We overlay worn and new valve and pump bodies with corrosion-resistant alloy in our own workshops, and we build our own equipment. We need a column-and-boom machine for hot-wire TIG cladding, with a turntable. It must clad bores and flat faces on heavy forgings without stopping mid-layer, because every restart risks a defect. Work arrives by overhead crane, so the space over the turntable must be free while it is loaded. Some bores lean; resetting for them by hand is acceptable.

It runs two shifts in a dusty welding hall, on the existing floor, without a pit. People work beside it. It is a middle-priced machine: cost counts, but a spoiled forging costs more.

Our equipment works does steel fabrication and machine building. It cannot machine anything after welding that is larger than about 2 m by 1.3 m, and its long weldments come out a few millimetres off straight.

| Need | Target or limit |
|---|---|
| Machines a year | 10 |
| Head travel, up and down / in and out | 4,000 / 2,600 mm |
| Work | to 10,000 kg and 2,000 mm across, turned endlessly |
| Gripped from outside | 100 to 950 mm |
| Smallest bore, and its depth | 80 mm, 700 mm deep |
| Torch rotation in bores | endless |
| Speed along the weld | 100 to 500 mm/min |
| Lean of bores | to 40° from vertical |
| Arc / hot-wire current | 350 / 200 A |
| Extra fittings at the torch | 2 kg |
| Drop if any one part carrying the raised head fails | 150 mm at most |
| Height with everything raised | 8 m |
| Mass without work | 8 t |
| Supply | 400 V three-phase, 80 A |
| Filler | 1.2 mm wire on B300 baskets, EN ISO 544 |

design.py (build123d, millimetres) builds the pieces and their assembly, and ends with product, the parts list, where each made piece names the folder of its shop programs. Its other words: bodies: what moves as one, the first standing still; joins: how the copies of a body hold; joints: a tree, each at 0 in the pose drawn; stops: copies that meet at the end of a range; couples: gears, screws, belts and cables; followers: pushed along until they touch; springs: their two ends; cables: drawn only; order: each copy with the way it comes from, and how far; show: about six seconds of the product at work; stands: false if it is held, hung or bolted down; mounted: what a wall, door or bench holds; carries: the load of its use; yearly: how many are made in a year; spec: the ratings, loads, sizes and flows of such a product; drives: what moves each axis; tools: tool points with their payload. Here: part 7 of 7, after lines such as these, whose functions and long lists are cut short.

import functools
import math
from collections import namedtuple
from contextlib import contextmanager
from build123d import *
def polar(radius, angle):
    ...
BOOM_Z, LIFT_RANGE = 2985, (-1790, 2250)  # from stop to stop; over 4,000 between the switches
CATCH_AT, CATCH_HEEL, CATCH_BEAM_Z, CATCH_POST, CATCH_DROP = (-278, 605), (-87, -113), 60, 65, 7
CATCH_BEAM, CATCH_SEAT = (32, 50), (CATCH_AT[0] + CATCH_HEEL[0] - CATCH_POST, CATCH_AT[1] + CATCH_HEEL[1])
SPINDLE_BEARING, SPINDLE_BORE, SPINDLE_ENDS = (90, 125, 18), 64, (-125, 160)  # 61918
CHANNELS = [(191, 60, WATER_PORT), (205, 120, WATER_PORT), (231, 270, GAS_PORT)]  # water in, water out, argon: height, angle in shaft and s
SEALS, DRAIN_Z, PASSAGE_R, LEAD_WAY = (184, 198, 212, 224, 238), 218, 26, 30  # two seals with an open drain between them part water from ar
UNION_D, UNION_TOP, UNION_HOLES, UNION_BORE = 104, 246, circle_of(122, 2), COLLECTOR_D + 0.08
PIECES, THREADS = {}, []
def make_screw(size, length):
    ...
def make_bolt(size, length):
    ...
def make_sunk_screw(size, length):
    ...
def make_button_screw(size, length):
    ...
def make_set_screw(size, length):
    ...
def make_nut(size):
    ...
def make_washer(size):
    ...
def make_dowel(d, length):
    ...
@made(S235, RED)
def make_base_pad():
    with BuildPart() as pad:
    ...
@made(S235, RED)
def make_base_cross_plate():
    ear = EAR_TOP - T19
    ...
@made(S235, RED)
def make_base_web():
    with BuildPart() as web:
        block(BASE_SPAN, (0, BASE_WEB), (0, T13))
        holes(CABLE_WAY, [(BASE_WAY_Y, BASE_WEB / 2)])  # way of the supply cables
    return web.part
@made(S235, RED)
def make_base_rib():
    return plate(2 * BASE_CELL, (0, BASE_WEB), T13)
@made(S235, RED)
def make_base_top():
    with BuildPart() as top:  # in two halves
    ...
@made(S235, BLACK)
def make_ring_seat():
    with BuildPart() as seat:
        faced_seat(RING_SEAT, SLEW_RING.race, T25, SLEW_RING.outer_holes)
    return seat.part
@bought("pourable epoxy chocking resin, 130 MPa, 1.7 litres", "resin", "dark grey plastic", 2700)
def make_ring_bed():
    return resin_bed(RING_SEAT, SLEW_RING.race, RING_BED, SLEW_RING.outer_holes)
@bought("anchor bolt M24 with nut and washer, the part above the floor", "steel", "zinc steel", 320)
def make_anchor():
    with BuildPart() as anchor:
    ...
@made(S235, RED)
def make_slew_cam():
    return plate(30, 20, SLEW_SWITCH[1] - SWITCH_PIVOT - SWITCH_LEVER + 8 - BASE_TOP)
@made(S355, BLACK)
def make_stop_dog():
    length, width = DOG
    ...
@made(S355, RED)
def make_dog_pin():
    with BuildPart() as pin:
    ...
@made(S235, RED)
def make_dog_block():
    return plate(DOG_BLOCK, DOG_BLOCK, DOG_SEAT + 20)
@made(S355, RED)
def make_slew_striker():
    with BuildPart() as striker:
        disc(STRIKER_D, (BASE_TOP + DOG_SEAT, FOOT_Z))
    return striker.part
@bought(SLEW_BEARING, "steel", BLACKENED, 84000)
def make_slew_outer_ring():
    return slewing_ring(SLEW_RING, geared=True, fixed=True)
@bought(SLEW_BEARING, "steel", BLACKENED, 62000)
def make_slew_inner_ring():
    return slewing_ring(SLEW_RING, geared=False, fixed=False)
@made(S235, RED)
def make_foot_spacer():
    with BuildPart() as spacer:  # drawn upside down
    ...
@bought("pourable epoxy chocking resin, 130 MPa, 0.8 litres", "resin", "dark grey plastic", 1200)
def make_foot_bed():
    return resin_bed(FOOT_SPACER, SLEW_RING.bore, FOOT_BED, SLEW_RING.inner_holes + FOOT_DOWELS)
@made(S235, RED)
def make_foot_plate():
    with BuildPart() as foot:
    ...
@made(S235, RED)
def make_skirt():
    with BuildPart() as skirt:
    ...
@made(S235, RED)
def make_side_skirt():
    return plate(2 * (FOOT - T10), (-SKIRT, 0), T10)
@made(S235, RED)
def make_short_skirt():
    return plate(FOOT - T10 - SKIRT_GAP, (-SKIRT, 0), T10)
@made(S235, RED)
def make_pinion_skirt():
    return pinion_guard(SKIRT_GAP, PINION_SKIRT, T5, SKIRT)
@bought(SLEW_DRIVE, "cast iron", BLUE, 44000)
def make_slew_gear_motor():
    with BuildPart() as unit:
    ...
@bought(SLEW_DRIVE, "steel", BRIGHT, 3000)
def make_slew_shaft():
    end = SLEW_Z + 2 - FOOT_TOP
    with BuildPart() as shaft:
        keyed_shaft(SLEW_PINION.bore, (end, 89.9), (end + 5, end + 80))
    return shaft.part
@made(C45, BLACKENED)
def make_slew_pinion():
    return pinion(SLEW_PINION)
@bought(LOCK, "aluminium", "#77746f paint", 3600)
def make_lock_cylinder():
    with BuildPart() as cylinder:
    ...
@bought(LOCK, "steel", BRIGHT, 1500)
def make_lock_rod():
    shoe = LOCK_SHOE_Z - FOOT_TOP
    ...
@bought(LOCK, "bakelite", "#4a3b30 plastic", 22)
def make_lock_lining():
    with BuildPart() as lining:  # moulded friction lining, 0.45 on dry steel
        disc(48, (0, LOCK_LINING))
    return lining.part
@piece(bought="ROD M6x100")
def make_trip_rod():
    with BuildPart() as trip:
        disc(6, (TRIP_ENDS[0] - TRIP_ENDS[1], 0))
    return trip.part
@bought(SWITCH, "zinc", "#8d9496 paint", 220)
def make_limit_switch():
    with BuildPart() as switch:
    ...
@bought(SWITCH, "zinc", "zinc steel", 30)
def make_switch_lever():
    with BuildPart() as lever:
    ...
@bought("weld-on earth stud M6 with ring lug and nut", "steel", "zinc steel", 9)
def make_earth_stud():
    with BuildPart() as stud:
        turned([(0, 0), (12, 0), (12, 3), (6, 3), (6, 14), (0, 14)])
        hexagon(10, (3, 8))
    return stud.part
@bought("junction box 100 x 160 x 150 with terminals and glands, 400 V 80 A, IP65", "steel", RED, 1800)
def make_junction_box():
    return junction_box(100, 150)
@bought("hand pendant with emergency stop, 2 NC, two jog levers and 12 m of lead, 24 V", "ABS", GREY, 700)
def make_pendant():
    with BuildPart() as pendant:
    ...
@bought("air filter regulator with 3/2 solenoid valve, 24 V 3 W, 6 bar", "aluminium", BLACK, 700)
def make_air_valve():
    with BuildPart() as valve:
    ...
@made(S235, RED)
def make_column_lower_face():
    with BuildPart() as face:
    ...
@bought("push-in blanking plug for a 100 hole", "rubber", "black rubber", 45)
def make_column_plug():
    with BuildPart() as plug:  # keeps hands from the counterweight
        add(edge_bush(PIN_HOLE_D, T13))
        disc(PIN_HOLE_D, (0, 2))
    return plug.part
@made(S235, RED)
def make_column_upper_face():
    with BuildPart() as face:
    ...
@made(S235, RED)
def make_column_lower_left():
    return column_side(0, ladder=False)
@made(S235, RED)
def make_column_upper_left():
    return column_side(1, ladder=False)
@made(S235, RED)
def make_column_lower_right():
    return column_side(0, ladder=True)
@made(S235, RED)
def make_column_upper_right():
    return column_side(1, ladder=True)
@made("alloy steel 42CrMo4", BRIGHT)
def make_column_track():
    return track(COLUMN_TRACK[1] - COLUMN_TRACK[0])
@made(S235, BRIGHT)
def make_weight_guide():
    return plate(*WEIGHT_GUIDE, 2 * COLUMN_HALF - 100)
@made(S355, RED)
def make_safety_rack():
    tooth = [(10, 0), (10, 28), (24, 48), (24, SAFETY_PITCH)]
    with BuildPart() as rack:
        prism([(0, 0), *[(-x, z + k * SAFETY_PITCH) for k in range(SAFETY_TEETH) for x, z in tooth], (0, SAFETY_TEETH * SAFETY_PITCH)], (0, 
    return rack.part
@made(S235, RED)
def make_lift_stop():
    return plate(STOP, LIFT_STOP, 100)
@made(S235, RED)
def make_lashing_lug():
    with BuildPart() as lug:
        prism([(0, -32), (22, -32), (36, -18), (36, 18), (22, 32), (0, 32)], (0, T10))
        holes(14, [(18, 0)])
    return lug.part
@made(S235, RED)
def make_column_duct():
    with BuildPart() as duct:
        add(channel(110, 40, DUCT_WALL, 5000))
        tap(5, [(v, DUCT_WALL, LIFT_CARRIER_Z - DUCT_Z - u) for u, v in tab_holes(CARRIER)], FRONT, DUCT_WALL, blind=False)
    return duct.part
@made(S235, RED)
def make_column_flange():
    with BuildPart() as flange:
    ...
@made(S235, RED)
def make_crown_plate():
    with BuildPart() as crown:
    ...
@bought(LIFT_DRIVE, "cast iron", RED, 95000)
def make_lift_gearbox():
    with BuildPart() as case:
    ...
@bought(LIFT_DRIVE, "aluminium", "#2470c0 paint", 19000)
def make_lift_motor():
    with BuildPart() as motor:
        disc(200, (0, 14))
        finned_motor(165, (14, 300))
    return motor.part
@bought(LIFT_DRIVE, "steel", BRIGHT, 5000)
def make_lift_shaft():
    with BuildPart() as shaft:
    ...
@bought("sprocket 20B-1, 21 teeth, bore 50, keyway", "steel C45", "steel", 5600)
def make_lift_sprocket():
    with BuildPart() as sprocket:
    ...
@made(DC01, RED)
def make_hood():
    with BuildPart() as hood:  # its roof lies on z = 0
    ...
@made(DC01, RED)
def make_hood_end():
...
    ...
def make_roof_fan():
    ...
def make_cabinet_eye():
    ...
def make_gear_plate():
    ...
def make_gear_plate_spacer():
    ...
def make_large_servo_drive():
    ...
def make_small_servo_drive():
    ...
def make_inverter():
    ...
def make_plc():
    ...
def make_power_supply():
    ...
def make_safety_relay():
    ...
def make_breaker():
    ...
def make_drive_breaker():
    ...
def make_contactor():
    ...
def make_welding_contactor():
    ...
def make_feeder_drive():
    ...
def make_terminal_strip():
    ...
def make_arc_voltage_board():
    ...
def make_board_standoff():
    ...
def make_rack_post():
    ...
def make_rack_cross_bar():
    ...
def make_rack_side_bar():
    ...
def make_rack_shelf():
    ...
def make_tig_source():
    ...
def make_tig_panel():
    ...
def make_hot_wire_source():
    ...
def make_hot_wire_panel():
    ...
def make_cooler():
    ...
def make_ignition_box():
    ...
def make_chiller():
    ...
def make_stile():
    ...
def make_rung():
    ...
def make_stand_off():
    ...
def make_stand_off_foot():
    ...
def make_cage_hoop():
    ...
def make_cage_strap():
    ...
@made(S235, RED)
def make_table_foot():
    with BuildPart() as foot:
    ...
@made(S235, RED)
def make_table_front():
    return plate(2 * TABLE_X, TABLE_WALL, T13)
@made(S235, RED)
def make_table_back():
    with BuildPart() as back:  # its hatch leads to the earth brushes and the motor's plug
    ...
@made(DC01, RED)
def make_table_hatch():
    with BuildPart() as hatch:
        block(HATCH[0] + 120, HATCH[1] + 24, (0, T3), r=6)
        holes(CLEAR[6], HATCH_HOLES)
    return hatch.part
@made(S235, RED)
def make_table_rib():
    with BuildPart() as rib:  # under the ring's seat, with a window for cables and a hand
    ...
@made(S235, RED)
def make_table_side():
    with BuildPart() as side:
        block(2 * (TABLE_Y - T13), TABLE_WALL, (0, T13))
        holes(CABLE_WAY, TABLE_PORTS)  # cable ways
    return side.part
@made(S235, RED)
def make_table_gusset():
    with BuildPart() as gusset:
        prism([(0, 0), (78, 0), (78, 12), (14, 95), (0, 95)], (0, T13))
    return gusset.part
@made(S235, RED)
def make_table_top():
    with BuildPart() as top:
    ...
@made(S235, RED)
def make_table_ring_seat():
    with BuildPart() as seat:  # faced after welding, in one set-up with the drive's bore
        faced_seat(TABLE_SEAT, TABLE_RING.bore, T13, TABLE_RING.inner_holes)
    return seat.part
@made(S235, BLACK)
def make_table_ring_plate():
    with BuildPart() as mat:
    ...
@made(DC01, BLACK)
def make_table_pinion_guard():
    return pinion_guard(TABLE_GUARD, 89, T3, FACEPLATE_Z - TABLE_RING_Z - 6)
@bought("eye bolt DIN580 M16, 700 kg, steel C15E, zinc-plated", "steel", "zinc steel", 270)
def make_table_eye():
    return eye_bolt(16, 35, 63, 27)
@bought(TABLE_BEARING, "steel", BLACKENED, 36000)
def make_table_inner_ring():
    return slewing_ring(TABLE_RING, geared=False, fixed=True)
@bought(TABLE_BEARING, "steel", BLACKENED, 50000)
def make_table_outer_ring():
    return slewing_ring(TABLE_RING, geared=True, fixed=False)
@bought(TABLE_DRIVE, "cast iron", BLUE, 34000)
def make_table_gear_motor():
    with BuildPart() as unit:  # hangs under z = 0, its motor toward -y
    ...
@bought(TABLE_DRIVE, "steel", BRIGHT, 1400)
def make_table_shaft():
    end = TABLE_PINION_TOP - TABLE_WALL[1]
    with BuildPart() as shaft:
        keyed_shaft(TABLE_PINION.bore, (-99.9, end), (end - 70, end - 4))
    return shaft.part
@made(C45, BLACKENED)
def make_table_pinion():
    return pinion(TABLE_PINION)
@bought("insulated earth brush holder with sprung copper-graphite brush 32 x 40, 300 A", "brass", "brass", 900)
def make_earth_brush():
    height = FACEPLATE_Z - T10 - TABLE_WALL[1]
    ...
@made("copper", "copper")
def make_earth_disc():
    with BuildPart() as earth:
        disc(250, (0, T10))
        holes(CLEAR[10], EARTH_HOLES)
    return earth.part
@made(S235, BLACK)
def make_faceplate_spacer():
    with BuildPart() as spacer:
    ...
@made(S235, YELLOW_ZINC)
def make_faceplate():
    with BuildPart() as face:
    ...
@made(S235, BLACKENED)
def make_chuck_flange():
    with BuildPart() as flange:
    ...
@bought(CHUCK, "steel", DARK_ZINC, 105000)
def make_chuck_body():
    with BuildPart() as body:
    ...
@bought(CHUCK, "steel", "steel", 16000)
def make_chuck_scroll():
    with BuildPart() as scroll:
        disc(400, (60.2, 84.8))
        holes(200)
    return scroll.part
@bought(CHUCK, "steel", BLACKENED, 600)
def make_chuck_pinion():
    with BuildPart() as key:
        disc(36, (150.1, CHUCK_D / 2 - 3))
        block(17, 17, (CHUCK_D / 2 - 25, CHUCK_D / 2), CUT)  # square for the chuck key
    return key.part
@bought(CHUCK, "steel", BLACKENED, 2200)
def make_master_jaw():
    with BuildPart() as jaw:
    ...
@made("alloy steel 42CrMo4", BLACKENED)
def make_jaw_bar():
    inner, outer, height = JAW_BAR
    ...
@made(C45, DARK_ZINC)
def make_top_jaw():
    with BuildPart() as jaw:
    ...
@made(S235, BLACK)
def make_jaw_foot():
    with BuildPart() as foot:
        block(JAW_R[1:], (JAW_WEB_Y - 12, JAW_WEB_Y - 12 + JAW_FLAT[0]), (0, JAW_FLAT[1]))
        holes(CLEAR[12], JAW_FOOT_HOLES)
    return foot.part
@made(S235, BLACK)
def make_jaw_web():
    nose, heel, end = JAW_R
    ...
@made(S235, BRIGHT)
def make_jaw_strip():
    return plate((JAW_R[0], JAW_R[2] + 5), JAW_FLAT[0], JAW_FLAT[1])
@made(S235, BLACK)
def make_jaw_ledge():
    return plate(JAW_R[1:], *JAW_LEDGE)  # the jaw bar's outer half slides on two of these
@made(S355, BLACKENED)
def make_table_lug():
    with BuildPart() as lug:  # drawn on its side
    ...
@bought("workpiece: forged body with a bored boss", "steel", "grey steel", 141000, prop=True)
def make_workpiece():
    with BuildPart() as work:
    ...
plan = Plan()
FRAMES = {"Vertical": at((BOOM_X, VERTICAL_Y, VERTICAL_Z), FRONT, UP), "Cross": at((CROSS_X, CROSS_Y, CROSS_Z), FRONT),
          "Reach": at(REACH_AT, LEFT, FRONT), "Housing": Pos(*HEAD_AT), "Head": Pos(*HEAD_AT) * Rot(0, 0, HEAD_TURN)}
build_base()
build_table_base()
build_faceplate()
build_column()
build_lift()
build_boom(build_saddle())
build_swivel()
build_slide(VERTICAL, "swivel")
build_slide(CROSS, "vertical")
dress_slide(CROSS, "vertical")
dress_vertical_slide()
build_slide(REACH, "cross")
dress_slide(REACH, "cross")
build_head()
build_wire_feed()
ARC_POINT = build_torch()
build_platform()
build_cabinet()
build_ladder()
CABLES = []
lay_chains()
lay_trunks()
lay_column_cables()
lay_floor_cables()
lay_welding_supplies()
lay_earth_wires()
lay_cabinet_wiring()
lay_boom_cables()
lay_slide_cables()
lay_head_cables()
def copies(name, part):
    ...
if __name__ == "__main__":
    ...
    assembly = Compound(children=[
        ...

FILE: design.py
        *copies("Head shaft", make_head_shaft()),  # Head shaft
        *copies("Head pinion", make_head_pinion()),  # Head pinion
        *copies("Feeder deck", make_feeder_deck()),  # Feeder deck
        *copies("Spool post", make_spool_post()),  # Spool post
        *copies("Wire feeder", make_wire_feeder()),  # Wire feeder
        *copies("Feeder encoder", make_feeder_encoder()),  # Feeder encoder
        *copies("Spool axle", make_spool_axle()),  # Spool axle
        *copies("Spool adapter", make_spool_adapter()),  # Spool adapter
        *copies("Wire spool", make_wire_spool()),  # Wire spool
        *copies("Spool clip", make_spool_clip()),  # Spool clip
        *copies("Radial slide", make_radial_slide()),  # Radial slide
        *copies("Radial rail", make_radial_rail()),  # Radial rail
        *copies("Radial servo", make_radial_servo()),  # Radial servo
        *copies("Radial screw", make_radial_screw()),  # Radial screw
        *copies("Radial carriage", make_radial_carriage()),  # Radial carriage
        *copies("Hose guide plate", make_hose_guide_plate()),  # Hose guide plate
        *copies("Hose guide", make_hose_guide()),  # Hose guide
        *copies("Torch post", make_torch_post()),  # Torch post
        *copies("Post top", make_post_top()),  # Post top
        *copies("Post foot", make_post_foot()),  # Post foot
        *copies("Tilt gear motor", make_tilt_gear_motor()),  # Tilt gear motor
        *copies("Tilt flange", make_tilt_flange()),  # Tilt flange
        *copies("Torch box", make_torch_box()),  # Torch box
        *copies("Lance shelf", make_lance_shelf()),  # Lance shelf
        *copies("Tilt arm", make_tilt_arm()),  # Tilt arm
        *copies("Lance insulator", make_lance_insulator()),  # Lance insulator
        *copies("Lance", make_lance()),  # Lance
        *copies("Lance socket", make_lance_socket()),  # Lance socket
        *copies("Lance flange", make_lance_flange()),  # Lance flange
        *copies("Shoulder washer", make_shoulder_washer()),  # Shoulder washer
        *copies("Lance clamp", make_lance_clamp()),  # Lance clamp
        *copies("Lance sleeve", make_lance_sleeve()),  # Lance sleeve
        *copies("Guide sleeve", make_guide_sleeve()),  # Guide sleeve
        *copies("Wire guide", make_wire_guide()),  # Wire guide
        *copies("Contact tip", make_contact_tip()),  # Contact tip
        *copies("Guide terminal", make_guide_terminal()),  # Guide terminal
        *copies("Torch body", make_torch_body()),  # Torch body
        *copies("Gas cup", make_gas_cup()),  # Gas cup
        *copies("Electrode", make_electrode()),  # Electrode
        *copies("Deck beam", make_deck_beam()),  # Deck beam
        *copies("Deck sleeve", make_deck_sleeve()),  # Deck sleeve
        *copies("Deck back beam", make_deck_back_beam()),  # Deck back beam
        *copies("Deck tie", make_deck_tie()),  # Deck tie
        *copies("Deck", make_deck()),  # Deck
        *copies("Plinth", make_plinth()),  # Plinth
        *copies("Rack post", make_rack_post()),  # Rack post
        *copies("Rack cross bar", make_rack_cross_bar()),  # Rack cross bar
        *copies("Rack side bar", make_rack_side_bar()),  # Rack side bar
        *copies("Rack shelf", make_rack_shelf()),  # Rack shelf
        *copies("Chiller", make_chiller()),  # Chiller
        *copies("Cooler", make_cooler()),  # Cooler
        *copies("TIG source", make_tig_source()),  # TIG source
        *copies("TIG panel", make_tig_panel()),  # TIG panel
        *copies("Hot wire source", make_hot_wire_source()),  # Hot wire source
        *copies("Hot wire panel", make_hot_wire_panel()),  # Hot wire panel
        *copies("Ignition box", make_ignition_box()),  # Ignition box
        *copies("Cabinet floor", make_cabinet_floor()),  # Cabinet floor
        *copies("Cabinet frame", make_cabinet_frame()),  # Cabinet frame
        *copies("Cabinet roof", make_cabinet_roof()),  # Cabinet roof
        *copies("Door sill", make_door_sill()),  # Door sill
        *copies("Cabinet eye", make_cabinet_eye()),  # Cabinet eye
        *copies("Entry grommet", make_entry_grommet()),  # Entry grommet
        *copies("Cabinet door", make_cabinet_door()),  # Cabinet door
        *copies("Door rib", make_door_rib()),  # Door rib
        *copies("Hinge pin leaf", make_hinge_pin_leaf()),  # Hinge pin leaf
        *copies("Hinge eye leaf", make_hinge_eye_leaf()),  # Hinge eye leaf
        *copies("Operator panel", make_operator_panel()),  # Operator panel
        *copies("Emergency stop", make_emergency_stop()),  # Emergency stop
        *copies("Door lock", make_door_lock()),  # Door lock
        *copies("Door knob", make_door_knob()),  # Door knob
        *copies("Panel nut", make_panel_nut()),  # Panel nut
        *copies("Door tongue", make_door_tongue()),  # Door tongue
        *copies("Door seal", make_door_seal()),  # Door seal
        *copies("Gear plate", make_gear_plate()),  # Gear plate
        *copies("Large servo drive", make_large_servo_drive()),  # Large servo drive
        *copies("Inverter", make_inverter()),  # Inverter
        *copies("Small servo drive", make_small_servo_drive()),  # Small servo drive
        *copies("PLC", make_plc()),  # PLC
        *copies("Power supply", make_power_supply()),  # Power supply
        *copies("Safety relay", make_safety_relay()),  # Safety relay
        *copies("Feeder drive", make_feeder_drive()),  # Feeder drive
        *copies("Breaker", make_breaker()),  # Breaker
        *copies("Drive breaker", make_drive_breaker()),  # Drive breaker
        *copies("Contactor", make_contactor()),  # Contactor
        *copies("Welding contactor", make_welding_contactor()),  # Welding contactor
        *copies("Terminal strip", make_terminal_strip()),  # Terminal strip
        *copies("Board standoff", make_board_standoff()),  # Board standoff
        *copies("Arc voltage board", make_arc_voltage_board()),  # Arc voltage board
        *copies("Gear plate spacer", make_gear_plate_spacer()),  # Gear plate spacer
        *copies("Cabinet back", make_cabinet_back()),  # Cabinet back
        *copies("Isolator", make_isolator()),  # Isolator
        *copies("Cabinet panel", make_cabinet_panel()),  # Cabinet panel
        *copies("Panel pull", make_panel_pull()),  # Panel pull
        *copies("Roof fan", make_roof_fan()),  # Roof fan
        *copies("Stile", make_stile()),  # Stile
        *copies("Rung", make_rung()),  # Rung
        *copies("Stand off", make_stand_off()),  # Stand off
        *copies("Stand off foot", make_stand_off_foot()),  # Stand off foot
        *copies("Cage hoop", make_cage_hoop()),  # Cage hoop
        *copies("Cage strap", make_cage_strap()),  # Cage strap
        *copies("Bolt M12x20", make_bolt(12, 20)),  # Bolt M12x20
        *copies("Bolt M12x40", make_bolt(12, 40)),  # Bolt M12x40
        *copies("Bolt M16x40", make_bolt(16, 40)),  # Bolt M16x40
        *copies("Bolt M16x50", make_bolt(16, 50)),  # Bolt M16x50
        *copies("Bolt M16x110", make_bolt(16, 110)),  # Bolt M16x110
        *copies("Bolt M16x130", make_bolt(16, 130)),  # Bolt M16x130
        *copies("Button screw M4x8", make_button_screw(4, 8)),  # Button screw M4x8
        *copies("Button screw M4x10", make_button_screw(4, 10)),  # Button screw M4x10
        *copies("Button screw M4x20", make_button_screw(4, 20)),  # Button screw M4x20
        *copies("Button screw M5x10", make_button_screw(5, 10)),  # Button screw M5x10
        *copies("Button screw M5x12", make_button_screw(5, 12)),  # Button screw M5x12
        *copies("Dowel 6x16", make_dowel(6, 16)),  # Dowel 6x16
        *copies("Dowel 12x60", make_dowel(12, 60)),  # Dowel 12x60
        *copies("Nut M5", make_nut(5)),  # Nut M5
        *copies("Nut M8", make_nut(8)),  # Nut M8
        *copies("Nut M12", make_nut(12)),  # Nut M12
        *copies("Nut M16", make_nut(16)),  # Nut M16
        *copies("Nut M24", make_nut(24)),  # Nut M24
        *copies("Screw M3x6", make_screw(3, 6)),  # Screw M3x6
        *copies("Screw M5x8", make_screw(5, 8)),  # Screw M5x8
        *copies("Screw M5x10", make_screw(5, 10)),  # Screw M5x10
        *copies("Screw M5x16", make_screw(5, 16)),  # Screw M5x16
        *copies("Screw M5x22", make_screw(5, 22)),  # Screw M5x22
        *copies("Screw M5x30", make_screw(5, 30)),  # Screw M5x30
        *copies("Screw M5x35", make_screw(5, 35)),  # Screw M5x35
        *copies("Screw M5x50", make_screw(5, 50)),  # Screw M5x50
        *copies("Screw M6x8", make_screw(6, 8)),  # Screw M6x8

        *copies("Screw M6x10", make_screw(6, 10)),  # Screw M6x10
        *copies("Screw M6x12", make_screw(6, 12)),  # Screw M6x12
        *copies("Screw M6x16", make_screw(6, 16)),  # Screw M6x16
        *copies("Screw M6x20", make_screw(6, 20)),  # Screw M6x20
        *copies("Screw M6x25", make_screw(6, 25)),  # Screw M6x25
        *copies("Screw M6x30", make_screw(6, 30)),  # Screw M6x30
        *copies("Screw M8x12", make_screw(8, 12)),  # Screw M8x12
        *copies("Screw M8x20", make_screw(8, 20)),  # Screw M8x20
        *copies("Screw M8x25", make_screw(8, 25)),  # Screw M8x25
        *copies("Screw M8x30", make_screw(8, 30)),  # Screw M8x30
        *copies("Screw M8x35", make_screw(8, 35)),  # Screw M8x35
        *copies("Screw M8x40", make_screw(8, 40)),  # Screw M8x40
        *copies("Screw M8x50", make_screw(8, 50)),  # Screw M8x50
        *copies("Screw M8x70", make_screw(8, 70)),  # Screw M8x70
        *copies("Screw M8x120", make_screw(8, 120)),  # Screw M8x120
        *copies("Screw M10x20", make_screw(10, 20)),  # Screw M10x20
        *copies("Screw M10x25", make_screw(10, 25)),  # Screw M10x25
        *copies("Screw M10x30", make_screw(10, 30)),  # Screw M10x30
        *copies("Screw M10x40", make_screw(10, 40)),  # Screw M10x40
        *copies("Screw M12x30", make_screw(12, 30)),  # Screw M12x30
        *copies("Screw M12x40", make_screw(12, 40)),  # Screw M12x40
        *copies("Screw M12x60", make_screw(12, 60)),  # Screw M12x60
        *copies("Screw M12x100", make_screw(12, 100)),  # Screw M12x100
        *copies("Screw M12x120", make_screw(12, 120)),  # Screw M12x120
        *copies("Screw M16x35", make_screw(16, 35)),  # Screw M16x35
        *copies("Screw M16x45", make_screw(16, 45)),  # Screw M16x45
        *copies("Screw M16x80", make_screw(16, 80)),  # Screw M16x80
        *copies("Screw M16x100", make_screw(16, 100)),  # Screw M16x100
        *copies("Set screw M4x4", make_set_screw(4, 4)),  # Set screw M4x4
        *copies("Set screw M5x6", make_set_screw(5, 6)),  # Set screw M5x6
        *copies("Set screw M6x16", make_set_screw(6, 16)),  # Set screw M6x16
        *copies("Set screw M8x10", make_set_screw(8, 10)),  # Set screw M8x10
        *copies("Sunk screw M6x20", make_sunk_screw(6, 20)),  # Sunk screw M6x20
        *copies("Sunk screw M6x35", make_sunk_screw(6, 35)),  # Sunk screw M6x35
        *copies("Sunk screw M10x40", make_sunk_screw(10, 40)),  # Sunk screw M10x40
        *copies("Sunk screw M12x40", make_sunk_screw(12, 40)),  # Sunk screw M12x40
        *copies("Washer M8", make_washer(8)),  # Washer M8
        *copies("Washer M10", make_washer(10)),  # Washer M10
    ])


def drive(joint, case, output, rated, peak, speed, brake=True):
    return {"joint": joint, "by": [case, output], "rated": rated, "peak": peak, "speed": speed, "brake": brake}


def flow(medium, z, angle, port):
    """One way through the rotary union."""
    mouth = FRAMES["Housing"] * Pos(*polar(UNION_D / 2 + 12, port), z)
    outlet = FRAMES["Head"] * Pos(*polar(PASSAGE_R, angle), SPINDLE_ENDS[1] + 4)
    return {"of": medium, "bar": 4, "in": list(mouth.position), "out": list(outlet.position), "bore": 3}


product = {
    "name": "Column-and-boom hot-wire TIG cladding machine",
    "yearly": 10,

    "pieces": PIECES,
    "bodies": plan.bodies,
    "joins": plan.joins,
    "joints": plan.joints,
    "couples": plan.couples,
    "stops": plan.stops,
    "followers": plan.followers,
    "order": plan.order,
    "springs": [{"copy": "Catch spring-1", "from": ["saddle", [CATCH_SEAT[0], 0, BOOM_Z + CATCH_SEAT[1]]],
                 "to": ["catch", [CATCH_SEAT[0] + CATCH_POST, 0, BOOM_Z + CATCH_SEAT[1]]]}],
    "drives": [
        drive("slew", "Slew gear motor-1", "Slew shaft-1", 4400, 8000, 1.1),  # 500 N m x 154 / 17
        drive("slew lock", "Lock cylinder-1", "Lock rod-1", 4600, 4600, 50, brake=False),  # 890 N m steady the gear's backlash; the motor's brake holds the column
        drive("lift", "Lift gearbox-1", "Lift shaft-1", 16900, 30000, 33),  # 1800 N m on the sprockets
        drive("boom", "Boom gear motor-1", "Boom shaft-1", 8000, 14000, 33),  # 290 N m on the pinion
        *[drive(name, f"Slide servo-{k}", f"Slide servo rotor-{k}", 5400, 12000, 33)  # 2.39 N m x 2 on a lead of 5
          for k, name in enumerate(("vertical", "cross", "reach"), 1)],
        drive("head", "Head gear motor-1", "Head shaft-1", 290, 460, 30),  # 80 N m x 110 / 30
        drive("radial", "Radial servo-1", "Radial screw-1", 450, 1300, 30),  # 0.32 N m on a lead of 4
        drive("tilt", "Tilt gear motor-1", "Tilt flange-1", 90, 180, 10),
        drive("table", "Table gear motor-1", "Table shaft-1", 4100, 8000, 12, brake=False),  # 600 N m x 123 / 17
    ],
    "tools": [{"on": "Torch body-1", "at": ARC_POINT, "payload_kg": 2}],
    # Rails: 400 V 3-phase and neutral, 80 A, from the base's junction box, up the slewing ring's bore to the isolator and breaker.
    #   Each phase carries 41 A of TIG source, 400 V drives and cooler. 230 V: L1 chiller (58 A in all), L2 hot wire (57 A), L3 small drives, fan
    #   and power supply (56 A). 24 V 20 A from the power supply for PLC, brakes, valve, sensors, feeder drive, arc voltage board and operator panel.
    # The emergency stops of door and pendant open the safety relay. It drops the two drive contactors, the two welding contactors that feed
    #   the TIG and hot-wire sources, and the safe torque off of all eleven drives, the feeder's too; the brakes close, and the cooling runs on.
    # Lift 3 kW, boom 1 kW, table 1.5 kW: large servo drives, 25 A peak. Slew 0.37 kW, its brake and encoder: the inverter. Wire feeder 90 W and its
    #   encoder: the feeder drive. Three slides 750 W, head 400 W, radial and tilt 100 W: small servo drives, 17 A peak. All are on the PLC's fieldbus.
    #   One hybrid cable a motor carries power, brake and encoder.
    # Lift, slew, table, pendant, air valve and the column's four switches have leads of their own from the terminal strip. All beyond the saddle is in
    #   the motion harness, which branches in the junction boxes. Switches and sensors: PLC inputs.
    # Slip ring, 34 of 42 ways: radial and tilt 9 each, feeder 6, radial limits 3, arc voltage 1, earth 2, screens 4.
    # Welding 350 A in 95 mm2, hot wire up to 220 A (60 A as a rule) in 35 mm2: sources, brushes, current rings, lugs, then torch and wire guide;
    #   back by faceplate, earth brushes and the floor cable.
    # Sense leads from torch and earth brush go to the arc voltage board, whose isolated output feeds a differential input of the PLC. That trims the
    #   radial slide in a bore and the vertical slide on a face. The skirt's switch lets the column slew once the lock is off.
    # Protection: 80 A main breaker; 32 A breaker before the drive contactors; fused terminals for TIG source 32 A, chiller 20 A, hot wire 16 A, and
    #   cooler, roof fan and power supply 6 A. Base, platform, cabinet, door and side panels have earth studs; the rest is earthed through its motor cables.
    "cables": CABLES,
    "carries": [{"on": [f"Jaw strip-{k}" for k in range(1, 7)], "newtons": 98100}],  # 10 t, with the top jaws set outside the work
    "stands": False,
    "mounted": [f"{name}-{k}" for name in ("Anchor", "Table foot") for k in range(1, 5)],  # the table's own floor anchors are left out
    "spec": {"grams": 6950000,
             "volts": 400, "flows": [flow(medium, *channel) for medium, channel in zip(("water", "water", "argon"), CHANNELS)]},
    "show": [
        {"move": {"lift": 900, "slew": 25, "boom": -600, "tilt": 35}, "seconds": 1.5},
        {"move": {"lift": 150, "slew": 0, "boom": 45, "cross": 185, "reach": 50, "radial": -130, "tilt": 0}, "seconds": 1.5},
        {"move": {"vertical": -254}, "seconds": 0.8},
        {"move": {"head": 360, "spool": 180}, "seconds": 2, "steady": True},
        {"move": {"table": 120, "spool": 270}, "seconds": 1.2, "steady": True},
        {"move": {"vertical": 0, "radial": 0}, "seconds": 0.8},
    ],
}
